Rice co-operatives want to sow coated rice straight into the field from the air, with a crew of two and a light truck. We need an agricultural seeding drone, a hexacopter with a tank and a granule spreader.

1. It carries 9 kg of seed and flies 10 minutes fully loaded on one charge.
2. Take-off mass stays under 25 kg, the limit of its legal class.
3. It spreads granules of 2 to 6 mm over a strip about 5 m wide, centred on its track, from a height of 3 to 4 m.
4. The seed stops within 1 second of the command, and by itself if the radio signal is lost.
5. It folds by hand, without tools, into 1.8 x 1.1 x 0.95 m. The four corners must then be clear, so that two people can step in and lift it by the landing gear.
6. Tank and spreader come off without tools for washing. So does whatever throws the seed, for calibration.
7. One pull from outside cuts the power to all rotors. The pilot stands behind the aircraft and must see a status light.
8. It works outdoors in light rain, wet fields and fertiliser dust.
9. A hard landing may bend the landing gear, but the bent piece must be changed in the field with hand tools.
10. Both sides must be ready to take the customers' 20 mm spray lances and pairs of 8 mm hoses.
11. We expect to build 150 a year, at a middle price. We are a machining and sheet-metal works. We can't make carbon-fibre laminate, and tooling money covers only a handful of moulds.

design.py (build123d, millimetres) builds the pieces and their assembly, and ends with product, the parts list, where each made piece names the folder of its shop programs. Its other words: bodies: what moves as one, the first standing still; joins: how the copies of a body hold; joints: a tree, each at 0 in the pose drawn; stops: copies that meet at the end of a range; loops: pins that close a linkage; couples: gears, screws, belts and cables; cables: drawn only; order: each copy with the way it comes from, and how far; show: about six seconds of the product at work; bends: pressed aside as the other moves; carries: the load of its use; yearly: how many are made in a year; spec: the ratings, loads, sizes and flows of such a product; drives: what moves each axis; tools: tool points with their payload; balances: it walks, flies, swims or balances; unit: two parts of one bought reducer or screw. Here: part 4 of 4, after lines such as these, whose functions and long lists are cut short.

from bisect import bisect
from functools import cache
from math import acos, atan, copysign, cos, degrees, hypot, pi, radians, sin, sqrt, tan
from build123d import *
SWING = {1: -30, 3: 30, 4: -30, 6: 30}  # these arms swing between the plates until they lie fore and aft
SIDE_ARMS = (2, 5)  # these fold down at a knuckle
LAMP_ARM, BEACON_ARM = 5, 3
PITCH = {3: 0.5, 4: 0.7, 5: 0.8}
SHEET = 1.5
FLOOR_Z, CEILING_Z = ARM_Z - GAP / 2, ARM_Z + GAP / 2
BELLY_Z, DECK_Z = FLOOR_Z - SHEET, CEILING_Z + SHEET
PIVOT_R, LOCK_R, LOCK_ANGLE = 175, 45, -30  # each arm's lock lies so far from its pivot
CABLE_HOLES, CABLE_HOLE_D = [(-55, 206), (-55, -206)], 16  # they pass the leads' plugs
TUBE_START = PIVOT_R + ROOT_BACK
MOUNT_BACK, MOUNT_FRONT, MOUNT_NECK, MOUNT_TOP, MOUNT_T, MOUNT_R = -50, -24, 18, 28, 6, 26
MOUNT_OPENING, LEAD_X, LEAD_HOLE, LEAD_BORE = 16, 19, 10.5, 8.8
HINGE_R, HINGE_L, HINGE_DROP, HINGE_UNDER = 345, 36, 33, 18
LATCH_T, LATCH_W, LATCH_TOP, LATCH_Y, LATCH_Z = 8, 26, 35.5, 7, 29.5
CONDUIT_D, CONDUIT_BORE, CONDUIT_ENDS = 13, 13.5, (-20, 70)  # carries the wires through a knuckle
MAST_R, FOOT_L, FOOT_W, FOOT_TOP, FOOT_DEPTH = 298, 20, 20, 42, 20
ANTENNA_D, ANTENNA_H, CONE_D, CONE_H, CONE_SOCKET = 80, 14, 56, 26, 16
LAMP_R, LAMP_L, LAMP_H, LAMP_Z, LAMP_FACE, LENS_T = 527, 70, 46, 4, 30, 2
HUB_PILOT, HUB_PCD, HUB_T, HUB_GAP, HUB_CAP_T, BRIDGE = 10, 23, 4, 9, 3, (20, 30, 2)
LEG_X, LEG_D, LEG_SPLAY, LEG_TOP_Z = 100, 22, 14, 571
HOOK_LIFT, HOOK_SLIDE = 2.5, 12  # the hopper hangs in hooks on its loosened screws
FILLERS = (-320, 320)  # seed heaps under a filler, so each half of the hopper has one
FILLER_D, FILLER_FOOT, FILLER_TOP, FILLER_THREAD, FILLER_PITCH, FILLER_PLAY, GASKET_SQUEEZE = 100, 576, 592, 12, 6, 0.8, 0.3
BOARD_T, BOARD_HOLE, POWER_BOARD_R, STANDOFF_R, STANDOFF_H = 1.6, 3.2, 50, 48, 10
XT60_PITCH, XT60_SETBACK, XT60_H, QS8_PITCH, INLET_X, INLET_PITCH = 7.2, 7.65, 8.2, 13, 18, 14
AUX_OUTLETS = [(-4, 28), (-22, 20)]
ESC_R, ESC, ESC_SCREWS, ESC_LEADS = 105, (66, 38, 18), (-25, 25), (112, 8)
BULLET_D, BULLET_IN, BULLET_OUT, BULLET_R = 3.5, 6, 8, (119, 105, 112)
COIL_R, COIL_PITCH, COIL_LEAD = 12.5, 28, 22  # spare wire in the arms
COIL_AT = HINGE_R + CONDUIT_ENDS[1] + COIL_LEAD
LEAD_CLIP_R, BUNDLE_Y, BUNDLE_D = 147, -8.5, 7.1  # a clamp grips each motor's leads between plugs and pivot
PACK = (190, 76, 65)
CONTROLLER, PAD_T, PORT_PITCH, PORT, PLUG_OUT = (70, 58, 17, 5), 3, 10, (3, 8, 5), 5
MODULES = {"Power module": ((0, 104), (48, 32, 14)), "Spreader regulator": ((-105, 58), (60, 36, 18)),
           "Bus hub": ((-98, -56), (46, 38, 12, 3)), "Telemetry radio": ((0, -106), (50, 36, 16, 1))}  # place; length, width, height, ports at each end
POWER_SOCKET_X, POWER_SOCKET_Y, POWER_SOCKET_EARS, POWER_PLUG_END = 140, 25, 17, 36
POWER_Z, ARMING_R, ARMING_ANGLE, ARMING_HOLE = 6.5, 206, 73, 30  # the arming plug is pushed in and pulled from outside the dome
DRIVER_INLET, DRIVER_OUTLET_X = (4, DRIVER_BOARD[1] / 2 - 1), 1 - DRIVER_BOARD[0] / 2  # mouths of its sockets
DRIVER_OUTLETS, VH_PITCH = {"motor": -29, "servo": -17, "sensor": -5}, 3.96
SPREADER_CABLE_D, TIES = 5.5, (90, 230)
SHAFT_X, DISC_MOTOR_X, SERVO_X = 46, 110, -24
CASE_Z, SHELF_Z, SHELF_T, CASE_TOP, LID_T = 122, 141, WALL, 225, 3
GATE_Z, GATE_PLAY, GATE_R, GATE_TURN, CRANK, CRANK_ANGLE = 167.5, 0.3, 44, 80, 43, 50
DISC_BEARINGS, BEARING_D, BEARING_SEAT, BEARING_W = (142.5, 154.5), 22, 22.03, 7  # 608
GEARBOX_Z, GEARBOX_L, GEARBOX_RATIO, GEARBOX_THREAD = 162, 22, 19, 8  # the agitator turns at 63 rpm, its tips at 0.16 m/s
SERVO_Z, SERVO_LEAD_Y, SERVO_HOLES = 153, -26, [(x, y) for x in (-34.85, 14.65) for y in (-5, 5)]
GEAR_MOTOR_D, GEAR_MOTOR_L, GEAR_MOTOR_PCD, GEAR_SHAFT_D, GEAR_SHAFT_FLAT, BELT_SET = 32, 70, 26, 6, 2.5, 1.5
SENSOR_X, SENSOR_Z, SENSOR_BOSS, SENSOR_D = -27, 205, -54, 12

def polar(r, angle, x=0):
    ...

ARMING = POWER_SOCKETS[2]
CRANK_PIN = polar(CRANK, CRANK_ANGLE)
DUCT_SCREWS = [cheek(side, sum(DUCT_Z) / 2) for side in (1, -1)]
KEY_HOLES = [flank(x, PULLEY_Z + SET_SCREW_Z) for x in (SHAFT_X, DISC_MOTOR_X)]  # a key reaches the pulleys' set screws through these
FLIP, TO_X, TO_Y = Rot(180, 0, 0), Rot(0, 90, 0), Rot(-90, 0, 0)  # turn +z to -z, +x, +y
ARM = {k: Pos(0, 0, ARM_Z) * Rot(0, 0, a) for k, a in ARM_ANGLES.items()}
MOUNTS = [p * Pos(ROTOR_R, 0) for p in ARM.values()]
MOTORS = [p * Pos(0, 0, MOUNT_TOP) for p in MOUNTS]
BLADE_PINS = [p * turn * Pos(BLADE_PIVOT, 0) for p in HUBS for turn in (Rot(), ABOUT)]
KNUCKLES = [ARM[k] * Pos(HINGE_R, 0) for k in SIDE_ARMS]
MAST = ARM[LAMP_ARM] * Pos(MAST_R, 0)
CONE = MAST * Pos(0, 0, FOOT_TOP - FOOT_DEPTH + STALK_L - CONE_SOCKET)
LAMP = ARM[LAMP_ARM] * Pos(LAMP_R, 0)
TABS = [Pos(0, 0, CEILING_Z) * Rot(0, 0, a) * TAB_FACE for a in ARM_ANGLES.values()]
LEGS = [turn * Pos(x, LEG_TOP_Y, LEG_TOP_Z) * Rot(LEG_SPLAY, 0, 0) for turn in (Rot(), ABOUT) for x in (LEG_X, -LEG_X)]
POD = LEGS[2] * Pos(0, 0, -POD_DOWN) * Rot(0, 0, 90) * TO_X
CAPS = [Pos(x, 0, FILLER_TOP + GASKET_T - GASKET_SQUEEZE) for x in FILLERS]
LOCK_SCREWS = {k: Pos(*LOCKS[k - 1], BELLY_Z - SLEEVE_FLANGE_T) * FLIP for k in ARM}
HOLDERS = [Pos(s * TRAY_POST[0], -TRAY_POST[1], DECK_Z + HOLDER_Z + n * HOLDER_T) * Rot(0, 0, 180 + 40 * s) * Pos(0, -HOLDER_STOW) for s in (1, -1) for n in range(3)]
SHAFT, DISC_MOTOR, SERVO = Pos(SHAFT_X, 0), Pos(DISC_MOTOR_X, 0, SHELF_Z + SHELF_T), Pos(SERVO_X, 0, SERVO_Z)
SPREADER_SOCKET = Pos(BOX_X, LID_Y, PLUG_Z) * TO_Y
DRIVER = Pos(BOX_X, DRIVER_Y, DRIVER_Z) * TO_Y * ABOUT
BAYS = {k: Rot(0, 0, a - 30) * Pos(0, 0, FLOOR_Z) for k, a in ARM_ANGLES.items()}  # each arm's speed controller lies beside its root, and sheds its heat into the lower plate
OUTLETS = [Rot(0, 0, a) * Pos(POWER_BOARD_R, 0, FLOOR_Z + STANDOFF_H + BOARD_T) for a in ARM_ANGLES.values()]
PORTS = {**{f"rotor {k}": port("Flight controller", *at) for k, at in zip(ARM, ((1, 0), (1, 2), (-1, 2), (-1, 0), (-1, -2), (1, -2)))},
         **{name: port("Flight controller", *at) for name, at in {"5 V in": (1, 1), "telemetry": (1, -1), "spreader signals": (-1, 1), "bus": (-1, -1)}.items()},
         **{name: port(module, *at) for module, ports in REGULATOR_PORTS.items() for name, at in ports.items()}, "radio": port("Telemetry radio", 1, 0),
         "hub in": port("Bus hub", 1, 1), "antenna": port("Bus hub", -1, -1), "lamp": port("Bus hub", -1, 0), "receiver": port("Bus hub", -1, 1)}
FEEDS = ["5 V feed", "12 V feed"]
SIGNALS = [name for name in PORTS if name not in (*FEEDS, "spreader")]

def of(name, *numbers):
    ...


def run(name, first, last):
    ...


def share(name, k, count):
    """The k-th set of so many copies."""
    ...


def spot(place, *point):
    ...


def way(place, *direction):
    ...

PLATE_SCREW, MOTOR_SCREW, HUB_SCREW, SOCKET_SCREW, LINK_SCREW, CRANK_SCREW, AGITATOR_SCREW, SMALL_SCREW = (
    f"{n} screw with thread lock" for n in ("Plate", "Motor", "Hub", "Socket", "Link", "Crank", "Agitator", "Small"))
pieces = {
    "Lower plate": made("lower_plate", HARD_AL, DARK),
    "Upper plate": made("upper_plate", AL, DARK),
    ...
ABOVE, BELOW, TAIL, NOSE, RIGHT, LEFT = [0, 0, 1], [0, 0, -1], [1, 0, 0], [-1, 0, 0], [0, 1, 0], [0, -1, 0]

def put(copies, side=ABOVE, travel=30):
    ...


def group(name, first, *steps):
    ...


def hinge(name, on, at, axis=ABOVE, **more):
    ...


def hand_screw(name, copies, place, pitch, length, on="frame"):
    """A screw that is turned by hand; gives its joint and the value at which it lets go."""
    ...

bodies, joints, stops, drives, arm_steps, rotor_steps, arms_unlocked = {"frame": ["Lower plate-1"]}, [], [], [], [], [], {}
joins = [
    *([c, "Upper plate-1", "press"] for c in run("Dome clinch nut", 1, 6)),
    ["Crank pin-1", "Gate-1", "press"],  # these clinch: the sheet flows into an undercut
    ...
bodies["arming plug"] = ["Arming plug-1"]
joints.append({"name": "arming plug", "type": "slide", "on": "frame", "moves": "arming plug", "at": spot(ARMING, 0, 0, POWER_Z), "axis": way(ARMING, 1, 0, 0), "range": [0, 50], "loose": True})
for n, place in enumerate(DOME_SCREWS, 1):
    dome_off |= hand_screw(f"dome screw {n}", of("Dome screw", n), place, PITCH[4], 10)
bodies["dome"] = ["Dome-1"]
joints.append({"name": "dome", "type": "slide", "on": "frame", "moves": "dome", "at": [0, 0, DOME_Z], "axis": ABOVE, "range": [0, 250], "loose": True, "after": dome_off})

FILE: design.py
for k, arm in ARM.items():
    outward, inward, across = way(arm, 1, 0, 0), way(arm, -1, 0, 0), way(arm, 0, 1, 0)
    back = [-v for v in across]
    root, bushes = f"Root block-{k}", share("Pivot bush", k, 2)
    fixed = [f"Motor base-{k}", f"Motor stator-{k}", f"Motor windings-{k}", *share("Motor bearing outer ring", k, 2)]
    turning = [f"Motor bell-{k}", f"Motor circlip-{k}", *share("Motor bearing inner ring", k, 2)]
    tip = [f"Motor mount-{k}", f"Arm plug-{k}", f"Lead bush-{k}", f"Locating screw-{k}", *share("Mount pinch screw", k, 2), *share(MOTOR_SCREW, k, 4), *fixed, *["Beacon-1"] * (k == BEACON_ARM)]
    tip_steps = [put(tip[0], outward, 60), put(tip[3]), put(share("Mount pinch screw", k, 2), BELOW), put(tip[1], outward, 70), put(tip[2], BELOW), put(fixed + turning),
                 put(share(MOTOR_SCREW, k, 4), BELOW, 50), *[put("Beacon-1", BELOW)] * (k == BEACON_ARM)]
    sleeve, liner = f"Root sleeve-{k}", f"Tube liner-{k}"
    root_steps = lambda t: [put(t, outward, 70), put(bushes[0], BELOW), put(bushes[1]), put(share("Root pinch screw", k, 2), BELOW), put(liner, inward)]
    if k in SWING:
        j = list(SWING).index(k) + 1
        outer = inner = f"Swing tube-{j}"
        shutter, lock = f"Arm shutter-{j}", f"Arm lock screw-{j}"
        bodies[f"arm {k}"] = [root, outer, shutter, liner, *bushes, *share("Root pinch screw", k, 2), *tip]
        # six turns of the knob draw its sleeve out of the plate; the screw stays in the block, and locks the arm again at the slot's other end
        unlocked = dict.fromkeys(hand_screw(f"arm lock {k}", [lock, sleeve], LOCK_SCREWS[k], PITCH[5], 10, f"arm {k}"), 6 * 360)
        joints.insert(-1, hinge(f"arm {k}", "frame", spot(arm, PIVOT_R, 0, 0), range=sorted((0, SWING[k])), after={**unlocked, **{f"rotor {n}": 90 for n in ARM}}, holds_by=[sleeve, "Lower plate-1"]))
        stops += [{"joint": f"arm {k}", "at": end, "between": [root, f"Post-{n}"]} for end, n in ((0, j), (SWING[k], j + 4))]
        joins += [[shutter, outer, "glue"], [sleeve, lock, "glue"]]
        arm_steps += [group(f"arm {k}", root, *root_steps(inner), put(shutter, outward, 530), *tip_steps), put(f"@arm {k}", ABOVE, 60), group(f"lock {k}", lock, put(sleeve)), put(f"@lock {k}", BELOW, 18)]
    else:
        j = SIDE_ARMS.index(k) + 1
        inner, outer, (near, far), eyes = f"Stub tube-{j}", f"Side tube-{j}", share("Hinge half", j, 2), share("Hinge bush", j, 4)
        clips = [(f"Hose clip-{2 * j - 1}", 2 * j + 1), *[("Lamp housing-1", 7)] * (k == LAMP_ARM), (f"Hose clip-{2 * j}", 2 * j + 2), (f"Nozzle clip-{j}", j)]
        clip_screws, liners = [f"Clip screw-{n}" for _, n in clips], share("Conduit bush", j, 2)
        locators, blanks = share("Locating screw", 3 + j, 2), run("Blanking plug", 1, 2) * (k != LAMP_ARM)
        bodies[f"arm {k}"] = [far, outer, liners[1], locators[1], *blanks[1:], *eyes[2:], *share("Hinge pinch screw", 2 * j, 2), *(c for c, _ in clips), *clip_screws, *["Status lamp-1", "Lamp lens-1", "Wire bush-2"] * (k == LAMP_ARM), *tip]
        unlocked = hand_screw(f"arm lock {k}", of("Hinge lock screw", j), KNUCKLES[j - 1] * Pos(LATCH_T, LATCH_Y, LATCH_Z) * TO_X, PITCH[4], 18)
        joints.append(hinge(f"arm {k}", "frame", spot(arm, HINGE_R, 0, -HINGE_DROP), across, range=[0, 90], after=unlocked, holds_by=[f"Hinge lock screw-{j}", far]))
        stops += [{"joint": f"arm {k}", "at": end, "between": [near, far]} for end in (0, 90)]
        joins += [[near, inner, "clamp"], [far, outer, "clamp"], *([c, outer, "clamp"] for c, n in clips if n != 7), *([c, half, "press"] for c, half in zip(eyes, (near, near, far, far)))]
        joins += [[liners[0], inner, "glue"], [liners[1], outer, "glue"]]
        bush_steps = lambda pair, a, b: [{"put": [c], "path": [[5.5 * v for v in side], [0, 0, -40]]} for c, side in zip(pair, (a, b))]
        mast_steps = [put("Mast foot-1", outward, 70), put("Mast pinch screw-1", BELOW)] if k == LAMP_ARM else [put(blanks[0])]
        arm_steps += [group(f"inner knuckle {k}", near, *bush_steps(eyes[:2], across, back)),
                      group(f"stub {k}", root, *root_steps(inner), *mast_steps, put(f"@inner knuckle {k}", outward, 50), put([locators[0], *share("Hinge pinch screw", 2 * j - 1, 2)]), put(liners[0], outward)),
                      put(f"@stub {k}", ABOVE, 60), put(sleeve, BELOW), put(f"Root bolt-{j}", BELOW),
                      group(f"arm {k}", far, *bush_steps(eyes[2:], back, across), put(outer, outward, 50), put([locators[1], *share("Hinge pinch screw", 2 * j, 2)]), put(liners[1], inward),
                            *(put(c, outward, 290) for c, _ in clips), put(clip_screws), *(put(c, across) for c in blanks[1:]), *tip_steps),
                      put(f"@arm {k}", outward, 50), put(f"Hinge pin-{j}", across, 60), put(f"Hinge nut-{j}", back), put(f"Hinge lock screw-{j}", outward, 20)]
    arms_unlocked |= unlocked
    joins += [[root, inner, "clamp"], [liner, inner, "glue"], [tip[0], outer, "clamp"], [tip[1], outer, "press"], [tip[2], tip[0], "glue"], *([c, root, "press"] for c in bushes)]

    blades = share("Propeller blade CCW" if k % 2 else "Propeller blade CW", (k + 1) // 2, 2)
    bolts, nuts, thrust, friction, springs = (share(n, k, 2) for n in ("Blade bolt", "Blade nut", "Thrust washer", "Friction washer", "Disc spring"))
    bodies[f"rotor {k}"] = [*turning, f"Propeller hub-{k}", f"Hub cap-{k}", *share(HUB_SCREW, k, 2), *bolts, *nuts, *thrust, *friction, *springs]
    joints.append(hinge(f"rotor {k}", f"arm {k}", spot(MOTORS[k - 1], 0, 0, 17), ABOVE if k % 2 else BELOW))
    drives.append({"joint": f"rotor {k}", "by": [f"Motor stator-{k}", f"Motor bell-{k}"], "rated": 1.8, "peak": 3, "speed": 4400 * 6})  # on full packs; 4,170 rpm at 44.4 V
    for i, blade in enumerate(blades):
        name = f"blade {k}{'ab'[i]}"
        bodies[name] = [blade]
        joints.append(hinge(name, f"rotor {k}", spot(BLADE_PINS[2 * k - 2 + i], 0, 0, HUB_T + HUB_GAP / 2), range=[-90, 90], holds_by=[friction[i], blade]))
        stops += [{"joint": name, "at": end, "between": [blade, f"Propeller hub-{k}"]} for end in (-90, 90)]
    rotor_steps += [group(f"propeller {k}", f"Propeller hub-{k}", put(thrust), put(blades), put(friction), put(springs), put(f"Hub cap-{k}"), put(bolts), put(nuts, BELOW)), put(f"@propeller {k}"), put(share(HUB_SCREW, k, 2))]

for n, place in enumerate(CAPS, 1):
    hand_screw(f"filler cap {n}", [f"Filler cap-{n}", f"Cap gasket-{n}"], place, FILLER_PITCH, 16)
bodies |= {"disc": ["Disc shaft-1", "Spreading disc-1", "Disc R-clip-1", "Gearbox input-1", "Pulley-1", "Pulley set screw-1", *run("Disc bearing inner ring", 1, 2)],
           "agitator": ["Gearbox output-1", "Agitator-1", "Agitator washer-1", f"{AGITATOR_SCREW}-1"],
           "disc motor": ["Disc motor shaft-1", "Motor pulley-1", "Pulley set screw-2"],
           "gate servo": ["Gate servo output-1", "Servo arm-1", f"{SMALL_SCREW}-33", f"{LINK_SCREW}-1", "Link sleeve-1"], "gate link": ["Gate link-1"], "gate": ["Gate-1", "Crank pin-1", f"{CRANK_SCREW}-1"]}
joints += [hinge("disc motor", "frame", [DISC_MOTOR_X, 0, SHELF_Z + SHELF_T]), hinge("disc", "frame", [SHAFT_X, 0, DISC_BEARINGS[1]]), hinge("agitator", "frame", [SHAFT_X, 0, GEARBOX_Z + GEARBOX_L - 4]),
           hinge("gate servo", "frame", [SERVO_X, 0, SERVO_Z + 10], range=[0, GATE_TURN]),
           hinge("gate link", "gate servo", [SERVO_X + CRANK_PIN[0], CRANK_PIN[1], GATE_Z - 1]), hinge("gate", "frame", [SHAFT_X, 0, GATE_Z + SHEET / 2])]
drives += [{"joint": "disc motor", "by": ["Disc motor-1", "Disc motor shaft-1"], "rated": 0.16, "peak": 0.4, "speed": 1200 * 6},
           {"joint": "gate servo", "by": ["Gate servo-1", "Gate servo output-1"], "rated": 0.5, "peak": 1.6, "speed": 300}]

order = [
    {"put": ["Lower plate-1"]}, put([*run("Cable grommet", 1, 2), "Dome seal-1"]),
    put(run("Pivot post", 1, 6) + run("Post", 1, 8) + run("Board standoff", 1, 3) + run("Speed controller", 1, 6) + run("Lead clip", 1, 6)), put(run(PLATE_SCREW, 1, 14) + run(SMALL_SCREW, 1, 21), BELOW),
    group("power board", "Power board-1", put(run("Outlet socket", 1, 6))), put("@power board"), put(run(SMALL_SCREW, 22, 24)),
    *(put(f"Outlet plug-{n}", way(p, 1, 0, 0), 12) for n, p in enumerate(OUTLETS, 1)),
    *arm_steps, *(put(share("Phase plug", k, 3), way(p, 0, 1, 0), 8) for k, p in BAYS.items()),
    group("deck", "Upper plate-1", *(put(f"Dome clinch nut-{n}", way(p, 0, 0, -1), 10) for n, p in enumerate(TABS, 1)), put(run("Deck grommet", 1, 6)),
          put(run("Post", 9, 16), BELOW), put(run(PLATE_SCREW, 29, 36)), put(run("Post", 17, 20) + run("Battery socket", 1, 3)), put(run(PLATE_SCREW, 37, 40) + run(SMALL_SCREW, 25, 30), BELOW),
          put([f"{n}-1" for n in ["Damping pad", *MODULES]]), put("Flight controller-1"), put("Spreader lead plug-1", NOSE, 8),
          *(put(f"{kind} plug-{n}", way(PORTS[name], 1, 0, 0), 8) for kind, names in (("Signal", SIGNALS), ("Feed", FEEDS)) for n, name in enumerate(names, 1))),
    put("@deck", ABOVE, 60), put(run(PLATE_SCREW, 15, 28)), put("Battery tray-1"), put([*run(PLATE_SCREW, 41, 44), "Battery mat-1"]),
    group("cradle", "Right side plate-1", put(of("Leg socket", 1, 2), RIGHT), put(run("Cross tube", 1, 2), LEFT), put("Left side plate-1", LEFT), put(of("Leg socket", 3, 4), LEFT)),
    put("@cradle", BELOW), put(run(SOCKET_SCREW, 1, 8), BELOW),
    *(step for n, p in enumerate(LEGS, 1) for step in (put(f"Leg-{n}", way(p, 0, 0, -1), 60), put(f"Leg insert-{n}", way(p, 0, 0, -1), 40), put(f"Leg pinch screw-{n}", way(p, -1, 0, 0), 20))),
    group("receiver", "Receiver pod-1", put("Control receiver-1", way(POD, -1, 0, 0), 50)), put("@receiver", way(POD, 1, 0, 0), 470), put("Clip screw-8", way(POD, 0, 0, 1), 15),
    {"put": run("Cable tie", 1, 2), "in_place": "tied"},
    *(step for n, p in ((1, LEGS[0]), (2, LEGS[2])) for step in (
        group(f"skid {n}", f"Skid-{n}", put(share("Skid stub", n, 2), way(p, 0, 0, 1)), put(f"Skid plug-{2 * n - 1}", way(p, 1, 0, 0)), put(f"Skid plug-{2 * n}", way(p, -1, 0, 0))),
        put(f"@skid {n}", way(p, 0, 0, -1), 60), put(share("Stub bolt", n, 2), way(p, 1, 0, 0), 40), put(share("Stub nut", n, 2), way(p, -1, 0, 0)))),
    group("spindle", "Disc shaft-1", put(["Disc bearing outer ring-1", "Disc bearing inner ring-1"], BELOW, 90), put(["Disc bearing outer ring-2", "Disc bearing inner ring-2"], ABOVE, 40)),
    group("linkage", "Gate-1", put("Crank pin-1"), put("Gate link-1", BELOW), put("Link sleeve-1"), put("Servo arm-1"), put([f"{CRANK_SCREW}-1", f"{LINK_SCREW}-1"], BELOW)),
    group("funnel", "Seed funnel-1", put("Empty sensor-1", NOSE)),
    group("box", "Control box-1", put("Insert-1"), put(run("Insert", 2, 7), RIGHT, 40)),
    group("lid", "Control box lid-1", put("Spreader socket-1", LEFT), put("Spreader socket nut-1", RIGHT), put("Lid gasket-1", LEFT)),
    group("spreader", "Spreader housing-1", put("@box", NOSE),
          *(step for n, p in enumerate(DUCT_SCREWS, 1) for step in (put(f"Duct screw-{n}", way(p, 0, 0, 1), 15), put(f"Duct nut-{n}", way(p, 0, 0, -1), 8))),
          put("Bearing cartridge-1", ABOVE, 100), put("@spindle", ABOVE, 160), put(["Agitator gearbox-1", "Gearbox input-1", "Gearbox output-1"], ABOVE, 70), put("Shaft seal-1", ABOVE, 70),
          put(["Disc motor-1", "Disc motor shaft-1"], ABOVE, 110), put(run("Disc motor washer", 1, 4), BELOW), put(run("Disc motor screw", 1, 4), BELOW),
          put(["Pulley-1", "Motor pulley-1"], BELOW, 80), put(run("Pulley set screw", 1, 2), RIGHT, 60),
          {"put": ["Belt-1"], "in_place": "wound"},  # the belt slides on with both pulleys
          put(run("Blanking plug", 3, 4), way(KEY_HOLES[0], 0, 0, 1)),
          put(["Gate servo-1", "Gate servo output-1"], ABOVE, 110), put(run("Servo screw", 1, 4), ABOVE, 90), put("Gate lip-1", ABOVE, 70), put("@linkage", ABOVE, 70), put(f"{SMALL_SCREW}-33", ABOVE, 70),
          put("Gate seat-1", ABOVE, 70), put([*run("Seat screw", 1, 3), "Mouth gasket-1"], ABOVE, 70), put("Agitator-1", ABOVE, 60), put("Agitator washer-1", ABOVE, 60), put(f"{AGITATOR_SCREW}-1", ABOVE, 60),
          put(run("Spreader standoff", 1, 4), ABOVE, 90), put("Disc guard-1", BELOW, 60), put(run("Guard screw", 1, 4), BELOW, 40), put("Spreading disc-1", BELOW, 70), put("Disc R-clip-1", LEFT),
          put("@funnel", ABOVE, 70), put("Spreader throat-1"), put("Neck gasket-1", ABOVE, 40), put("Box stay-1"), put(run("Cover screw", 1, 5)),
          put("Driver board-1", RIGHT), put(run(SMALL_SCREW, 31, 32), RIGHT), put("@lid", RIGHT), put(run("Lid screw", 1, 4), RIGHT)),
    group("hopper", "Hopper-1", put(run("Hopper boss", 1, 2), RIGHT), put(run("Hopper boss", 3, 4), LEFT), put("Neck boss-1", TAIL, 15), put("Neck boss-2", NOSE, 15),
          put("@spreader", BELOW, 40), put("Neck screw-1", TAIL), put("Neck screw-2", NOSE), put(run("Hopper screw", 1, 2), RIGHT), put(run("Hopper screw", 3, 4), LEFT)),
    {"put": ["@hopper"], "path": [[0, 0, HOOK_LIFT], [HOOK_SLIDE, 0, 0], [0, 0, -620]]}, put("Spreader plug-1", RIGHT),
    *(step for n, x in enumerate(FILLERS, 1) for step in (group(f"cap {n}", f"Filler cap-{n}", put(f"Cap gasket-{n}", BELOW)), put(f"@cap {n}", ABOVE, 18) | {"lead": FILLER_PITCH, "at": [x, 0, FILLER_TOP]})),
    put("Wire bush-1"), put("Wire bush-2", TAIL), put("Mast stalk-1"), put("Antenna seat-1"), put("Satellite antenna-1"), put("Status lamp-1", TAIL), put("Lamp lens-1", TAIL),
    *(put(f"Blade holder-{n}", way(p, 0, 1, 0), 45) for n, p in enumerate(HOLDERS, 1)),
    put(run("Battery", 1, 2)), {"put": run("Battery strap", 1, 2), "in_place": "tied"}, put(run("Battery plug", 1, 2), TAIL, 20),
    put("Dome-1", ABOVE, 230), *(put(f"Dome screw-{n}", way(p, 0, 0, 1), 15) for n, p in enumerate(TABS, 1)),
    *rotor_steps, put("Arming plug-1", way(ARMING, 1, 0, 0), 40),
]


def on(body, place, *points):
    """Corners of a cable's way on one body, in that place's axes."""
    return [(body, (place * Pos(*p)).position) for p in points]


def cable(d, colour, corners):
    """A cable that runs straight between its corners and bends round them at three diameters and a little more."""
    runs = [(b - a).normalized() for (_, a), (_, b) in zip(corners, corners[1:])]
    through = [(*corners[0], runs[0])]
    for (body, p), a, b in zip(corners[1:], runs, runs[1:]):
        half, r = radians(a.get_angle(b)) / 2, 3.1 * d
        middle = [(body, p + (b - a).normalized() * r * (1 / cos(half) - 1), (a + b).normalized())] if half > 0.4 else []
        through += [(body, p - a * r * tan(half), a), *middle, (body, p + b * r * tan(half), b)] if half > 0.02 else [(body, p, a)]
    through.append((*corners[-1], runs[-1]))
    return {"d": d, "finish": f"{colour} rubber", "through": [[body, [round(v, 2) for v in p], [round(v, 4) for v in along]] for body, p, along in through]}


def deck(*points):
    """Corners on the frame, with heights from the deck."""
    return on("frame", Pos(0, 0, DECK_Z), *points)


def plug(name, straight):
    """From the back of a signal plug straight out."""
    return on("frame", PORTS[name], (PLUG_OUT, 0, 0), (PLUG_OUT + straight, 0, 0))


def fold(k, y, z, angle):
    """The way through an arm's joint into a loose coil that starts at that angle. Each turn pays out 30 mm: a knuckle takes 55, a swinging root 8."""
    turns = 1 if k in SWING else 2
    joint = on(f"arm {k}", ARM[k], (TUBE_START, y, z)) if k in SWING else on("frame", ARM[k], (HINGE_R - 5, y, z)) + on(f"arm {k}", ARM[k], (HINGE_R + 5, y, z))
    return joint + on(f"arm {k}", ARM[k], (COIL_AT - COIL_LEAD, y, z), *((COIL_AT + COIL_PITCH * q / 4, *polar(COIL_R, angle + 90 * q)) for q in range(4 * turns + 1)))


# Rails: 44.4 V from two 22.2 V 16 Ah packs in series, 74 A in hover and 175 A in a burst of full thrust; 8 AWG leads reach the power board.
#   The plus lead runs through the arming plug: it goes in last, and one pull from outside the dome cuts all drives.
#   5 V 5 A from the power module, for the flight controller and through it the radios, antenna and lamp. 12 V 10 A from the spreader regulator.
#   They are fed by XT30 plugs, through fuses of 2 A and 4 A on the power board.
# Rotor motors 1 to 6: a sensorless 60 A speed controller each; 12 AWG from an XT60 outlet, a signal lead from the flight controller, three 14 AWG phases from bullet plugs through a clamp and the arm.
#   At a knuckle the wires lie in a stiff conduit, bonded in the inner bush, which slides back through the outer one and keeps them from the closing faces.
# Disc motor, 2.6 A rated and 6.5 A at its peak: MOSFET, shunt and a 7 A fuse on the driver board, two leads from a 10 A socket. The board holds the current to 6.5 A,
#   and after half a second there it stops the disc and shuts the gate.
# Gate servo with its potentiometer, 1.2 A at stall, and empty sensor: three cores each to the driver board, on 12 V behind a 3 A fuse of their own. The board's controller has its own 5 V regulator.
# The spreader cable (12 V and ground 1 mm2; disc, gate, empty) runs down a leg to the M12 plug.
# Satellite antenna, status lamp and control receiver: a bus cable each to the hub; its crimped contacts are threaded bare, then clicked into the plug. The beacon needs no cable.
# The motors also stop by radio; without a signal the disc stops and the gate shuts.
# Leads to the boards' small sockets end in JST plugs that aren't drawn, and the coils in the arms keep their shape when an arm folds
BOARD_TOP, ABOVE_BOARD = FLOOR_Z + STANDOFF_H + BOARD_T - DECK_Z, -10.5  # from the deck
PHASES = [(-1.65, -0.95, 180, (-2.2, 0)), (1.65, -0.95, 230, (0.2, -2.2)), (0, 1.9, 130, (0.2, 2.2))]  # place in the bundle, angle in the coil, place in a conduit
INNER_POLE, OUTER_POLE, SOCKET_BACK = POWER_SOCKET_Y - QS8_PITCH / 2, POWER_SOCKET_Y + QS8_PITCH / 2, POWER_SOCKET_X - 14
arming_pole = lambda s, straight: on("frame", ARMING, (-14, s * QS8_PITCH / 2, POWER_Z), (-14 - straight, s * QS8_PITCH / 2, POWER_Z))
inlet = lambda s: deck((INLET_X, s * INLET_PITCH / 2, ABOVE_BOARD), (INLET_X, s * INLET_PITCH / 2, BOARD_TOP))
cables = [cable(5.8, "red", deck((SOCKET_BACK, INNER_POLE, POWER_Z), (107, INNER_POLE, POWER_Z), (107, -INNER_POLE, POWER_Z), (SOCKET_BACK, -INNER_POLE, POWER_Z))),
          cable(5.8, "red", deck((SOCKET_BACK, OUTER_POLE, POWER_Z), (104, OUTER_POLE, POWER_Z), (98, 122, POWER_Z)) + arming_pole(-1, 26)[::-1]),
          cable(5.8, "red", arming_pole(1, 34) + deck((43, 122, 16), (47, 92, 16), (46, 45, ABOVE_BOARD - 5)) + deck((30, 23, ABOVE_BOARD)) + inlet(1)),
          cable(5.8, "black", deck((SOCKET_BACK, -OUTER_POLE, POWER_Z), (116, -OUTER_POLE, POWER_Z), (94, -14, 14), (70, -INLET_PITCH / 2, ABOVE_BOARD)) + inlet(-1)),
          *(cable(5.8, colour, deck((PACK[0] / 2, y, 76), (195, y, 76), (195, y, POWER_Z), (POWER_SOCKET_X + POWER_PLUG_END, y, POWER_Z)))
            for y, colour in ((OUTER_POLE, "red"), (INNER_POLE, "black"), (-INNER_POLE, "red"), (-OUTER_POLE, "black")))]
for k, bay in BAYS.items():
    x, z = ESC_LEADS
    for u, colour in ((XT60_PITCH / 2, "red"), (-XT60_PITCH / 2, "black")):
        turn = (x - 1.5 * u) / cos(radians(30)) - POWER_BOARD_R
        cables.append(cable(4, colour, on("frame", OUTLETS[k - 2], (16, u, XT60_H / 2), (turn, u, XT60_H / 2)) + on("frame", bay, (x - u, -ESC[0] / 2, z))))
    for (u, v, angle, sleeved), r in zip(PHASES, BULLET_R):
        y = u + BUNDLE_Y
        joint = fold(k, y, v, angle) if k in SWING else on("frame", ARM[k], (MAST_R + 3, y, v), (HINGE_R + CONDUIT_ENDS[0] - 5, *sleeved)) + fold(k, *sleeved, angle)
        cables.append(cable(3.2, "black", on("frame", bay, (r, ESC[0] / 2 + BULLET_OUT, z), (r, ESC[0] / 2 + BULLET_OUT + 7, z)) + on("frame", ARM[k], (134, y, v), (LEAD_CLIP_R + 4, y, v)) + joint
                            + on(f"arm {k}", MOUNTS[k - 1], (-220, y, v), (-60, u, v), (LEAD_X - v, u, v), (LEAD_X - v, u, MOUNT_TOP + 14))))
    if k in SIDE_ARMS:
        cables.append(cable(CONDUIT_D, "black", on("frame", ARM[k], (HINGE_R + CONDUIT_ENDS[0], 0, 0), (HINGE_R - 5, 0, 0)) + on(f"arm {k}", ARM[k], (HINGE_R + 5, 0, 0), (HINGE_R + CONDUIT_ENDS[1], 0, 0))))
    rise = on("frame", bay, (ESC_R - ESC[1] / 2, 0, z), (74, 0, z), (74, 0, PORTS["bus"].position.Z - FLOOR_Z))
    cables.append(cable(2, "white", rise + plug(f"rotor {k}", 11)[::-1]))
LAMP_SOCKET, CABLE_SIDE = LAMP_FACE - 10, (LEG_D + SPREADER_CABLE_D) / 2
cables += [
    cable(3, "red", deck((*AUX_OUTLETS[0], BOARD_TOP), (*AUX_OUTLETS[0], -13), (-42, 78, -13), (-42, 78, 7)) + plug("5 V feed", 13)[::-1]),
    cable(3, "red", deck((*AUX_OUTLETS[1], BOARD_TOP), (*AUX_OUTLETS[1], -13), (-48, 64, -13)) + plug("12 V feed", 22)[::-1]),
    cable(3, "red", plug("5 V out", 35) + plug("5 V in", 24)[::-1]), cable(3, "black", plug("radio", 34) + plug("telemetry", 24)[::-1]),
    cable(3, "black", plug("signals in", 12) + plug("spreader signals", 18)[::-1]), cable(3, "black", plug("hub in", 12) + plug("bus", 18)[::-1]),
    cable(3, "black", plug("antenna", 11) + deck((-137, -112, 6), (-88, -120, 6), (-66, -124, -9), (7, -124, -9)) + on("frame", ARM[LAMP_ARM], (144, 7, 3), (PIVOT_R + 40, 7, 3))
          + on("frame", MAST, (-30, 0, 3), (0, 0, 3)) + on("frame", CONE, (0, 0, CONE_H))),
    cable(3, "black", plug("lamp", 15) + deck((-141, -116, 6), (-88, -124, 6), (-64, -128, -12.5), (7, -128, -12.5)) + on("frame", ARM[LAMP_ARM], (146, 7, -3), (PIVOT_R + 40, 7, -3), (MAST_R, 4, -3), (HINGE_R + CONDUIT_ENDS[0] - 5, 2.6, 0))
          + fold(LAMP_ARM, 2.6, 0, 0) + on(f"arm {LAMP_ARM}", LAMP, (-18, 4, 0), (0, 4, 0), (0, LAMP_SOCKET, 0))),
    cable(3, "black", plug("receiver", 19) + deck((-145, -120, 6), (-98, -134, 6), (-80, -150, -14), (*CABLE_HOLES[1], -24), (*CABLE_HOLES[1], -70)) + on("frame", POD, (-45, 19, 0), (-18, 19, 0))),
    cable(SPREADER_CABLE_D, "black", plug("spreader", 22) + deck((-152, 116, 9), (-98, 134, 9), (-80, 150, -14), (*CABLE_HOLES[0], -24), (*CABLE_HOLES[0], -66))
          + on("frame", LEGS[1], (CABLE_SIDE, 0, 18 - TIES[0]), (CABLE_SIDE, 0, -TIES[1] - 15), (CABLE_SIDE, -30, -TIES[1] - 40)) + on("frame", SPREADER_SOCKET, (0, 0, 85), (0, 0, 43))),
    *(cable(1.8 if n < 0 else 1.3, colour, on("frame", SPREADER_SOCKET, (2 * n, 0, -6.5), (2 * n, 0, -18)) + on("frame", DRIVER, (DRIVER_INLET[0] - VH_PITCH * n, DRIVER_INLET[1], BOARD_T + 3)))
      for n, colour in enumerate(("red", "black", "white", "yellow", "blue"), -2)),
    cable(3, "black", on("frame", DRIVER, (DRIVER_OUTLET_X, DRIVER_OUTLETS["sensor"], BOARD_T + 1.5)) + on("frame", Pos(), (SENSOR_X - 45, 0, SENSOR_Z), (SENSOR_X - 30, 0, SENSOR_Z))),
    *(cable(1.3, colour, on("frame", DRIVER * Pos(0, DRIVER_OUTLETS["servo"] + v), (DRIVER_OUTLET_X, 0, BOARD_T + 1.5), (-95, 0, 10))
            + on("frame", SERVO * Pos(0, 0, v), (v, SERVO_LEAD_Y, 40), (v, SERVO_LEAD_Y, -23), (19, SERVO_LEAD_Y, -23), (19, 0, -23), (10.1, 0, -23))) for v, colour in ((-2, "brown"), (0, "red"), (2, "orange"))),
    *(cable(1.8, colour, on("frame", DRIVER, (DRIVER_OUTLET_X, DRIVER_OUTLETS["motor"] + VH_PITCH / 2 * s, BOARD_T + 3), (-95, DRIVER_OUTLETS["motor"] + 1.25 * s, 4))
            + on("frame", DISC_MOTOR * Pos(0, 0, 1.25 * s), (-130, -52, 37), (-65, -50, 37), (-8 - 1.5 * s, -28, 37))
            + on("frame", DISC_MOTOR, (-8 - 1.5 * s, -28, GEAR_MOTOR_L + 2.5), (-10 * s, -0.3, GEAR_MOTOR_L + 2.5))) for s, colour in ((1, "red"), (-1, "black"))),
]

spin = lambda turns: {f"rotor {k}": 360 * turns for k in ARM}
show = [{"move": spin(2), "seconds": 1},
        {"move": {**spin(5), "disc motor": 720, "gate servo": GATE_TURN}, "seconds": 1.5, "steady": True},
        {"move": {**spin(8), "disc motor": 1440, "gate servo": 0}, "seconds": 1.5, "steady": True},
        {"move": {**{f"blade {k}{side}": turn for k in ARM for side, turn in (("a", 90), ("b", -90))}, **arms_unlocked}, "seconds": 1},
        {"move": {f"arm {k}": SWING.get(k, 90) for k in ARM}, "seconds": 1.2}]

product = {
    "name": "Agricultural seeding hexacopter drone",
    "yearly": 150,
    "pieces": pieces, "bodies": bodies, "joins": joins, "joints": joints, "stops": stops, "drives": drives, "order": order, "cables": cables,
    "loops": [{"between": ["gate link", "gate"], "at": [SHAFT_X + CRANK_PIN[0], CRANK_PIN[1], GATE_Z - 1], "axis": ABOVE}],
    "couples": [{"follows": "disc", "drive": "disc motor", "between": ["Pulley-1", "Motor pulley-1"], "belt": "Belt-1"},
                {"follows": "agitator", "drive": "disc", "ratio": 1 / GEARBOX_RATIO, "between": ["Gearbox output-1", "Gearbox input-1"], "unit": True}],
    "bends": [["Gate lip-1", "Gate-1"]],
    "tools": [{"on": "Hopper-1", "at": [0, 0, 430], "payload_kg": 9}],
    "carries": [{"on": ["Hopper-1"], "newtons": 90}],
    "balances": True,
    "spec": {"grams": 15750, "volts": 44.4, "watts": 3300, "run_hours": 0.17, "use": "outdoor",
             "loads": [{"on": f"Motor mount-{k}", "newtons": 90, "way": ABOVE, "at": spot(MOTORS[k - 1], 0, 0, 0)} for k in (1, LAMP_ARM)]},  # peak thrust, on an arm of each kind
    "show": show,
}
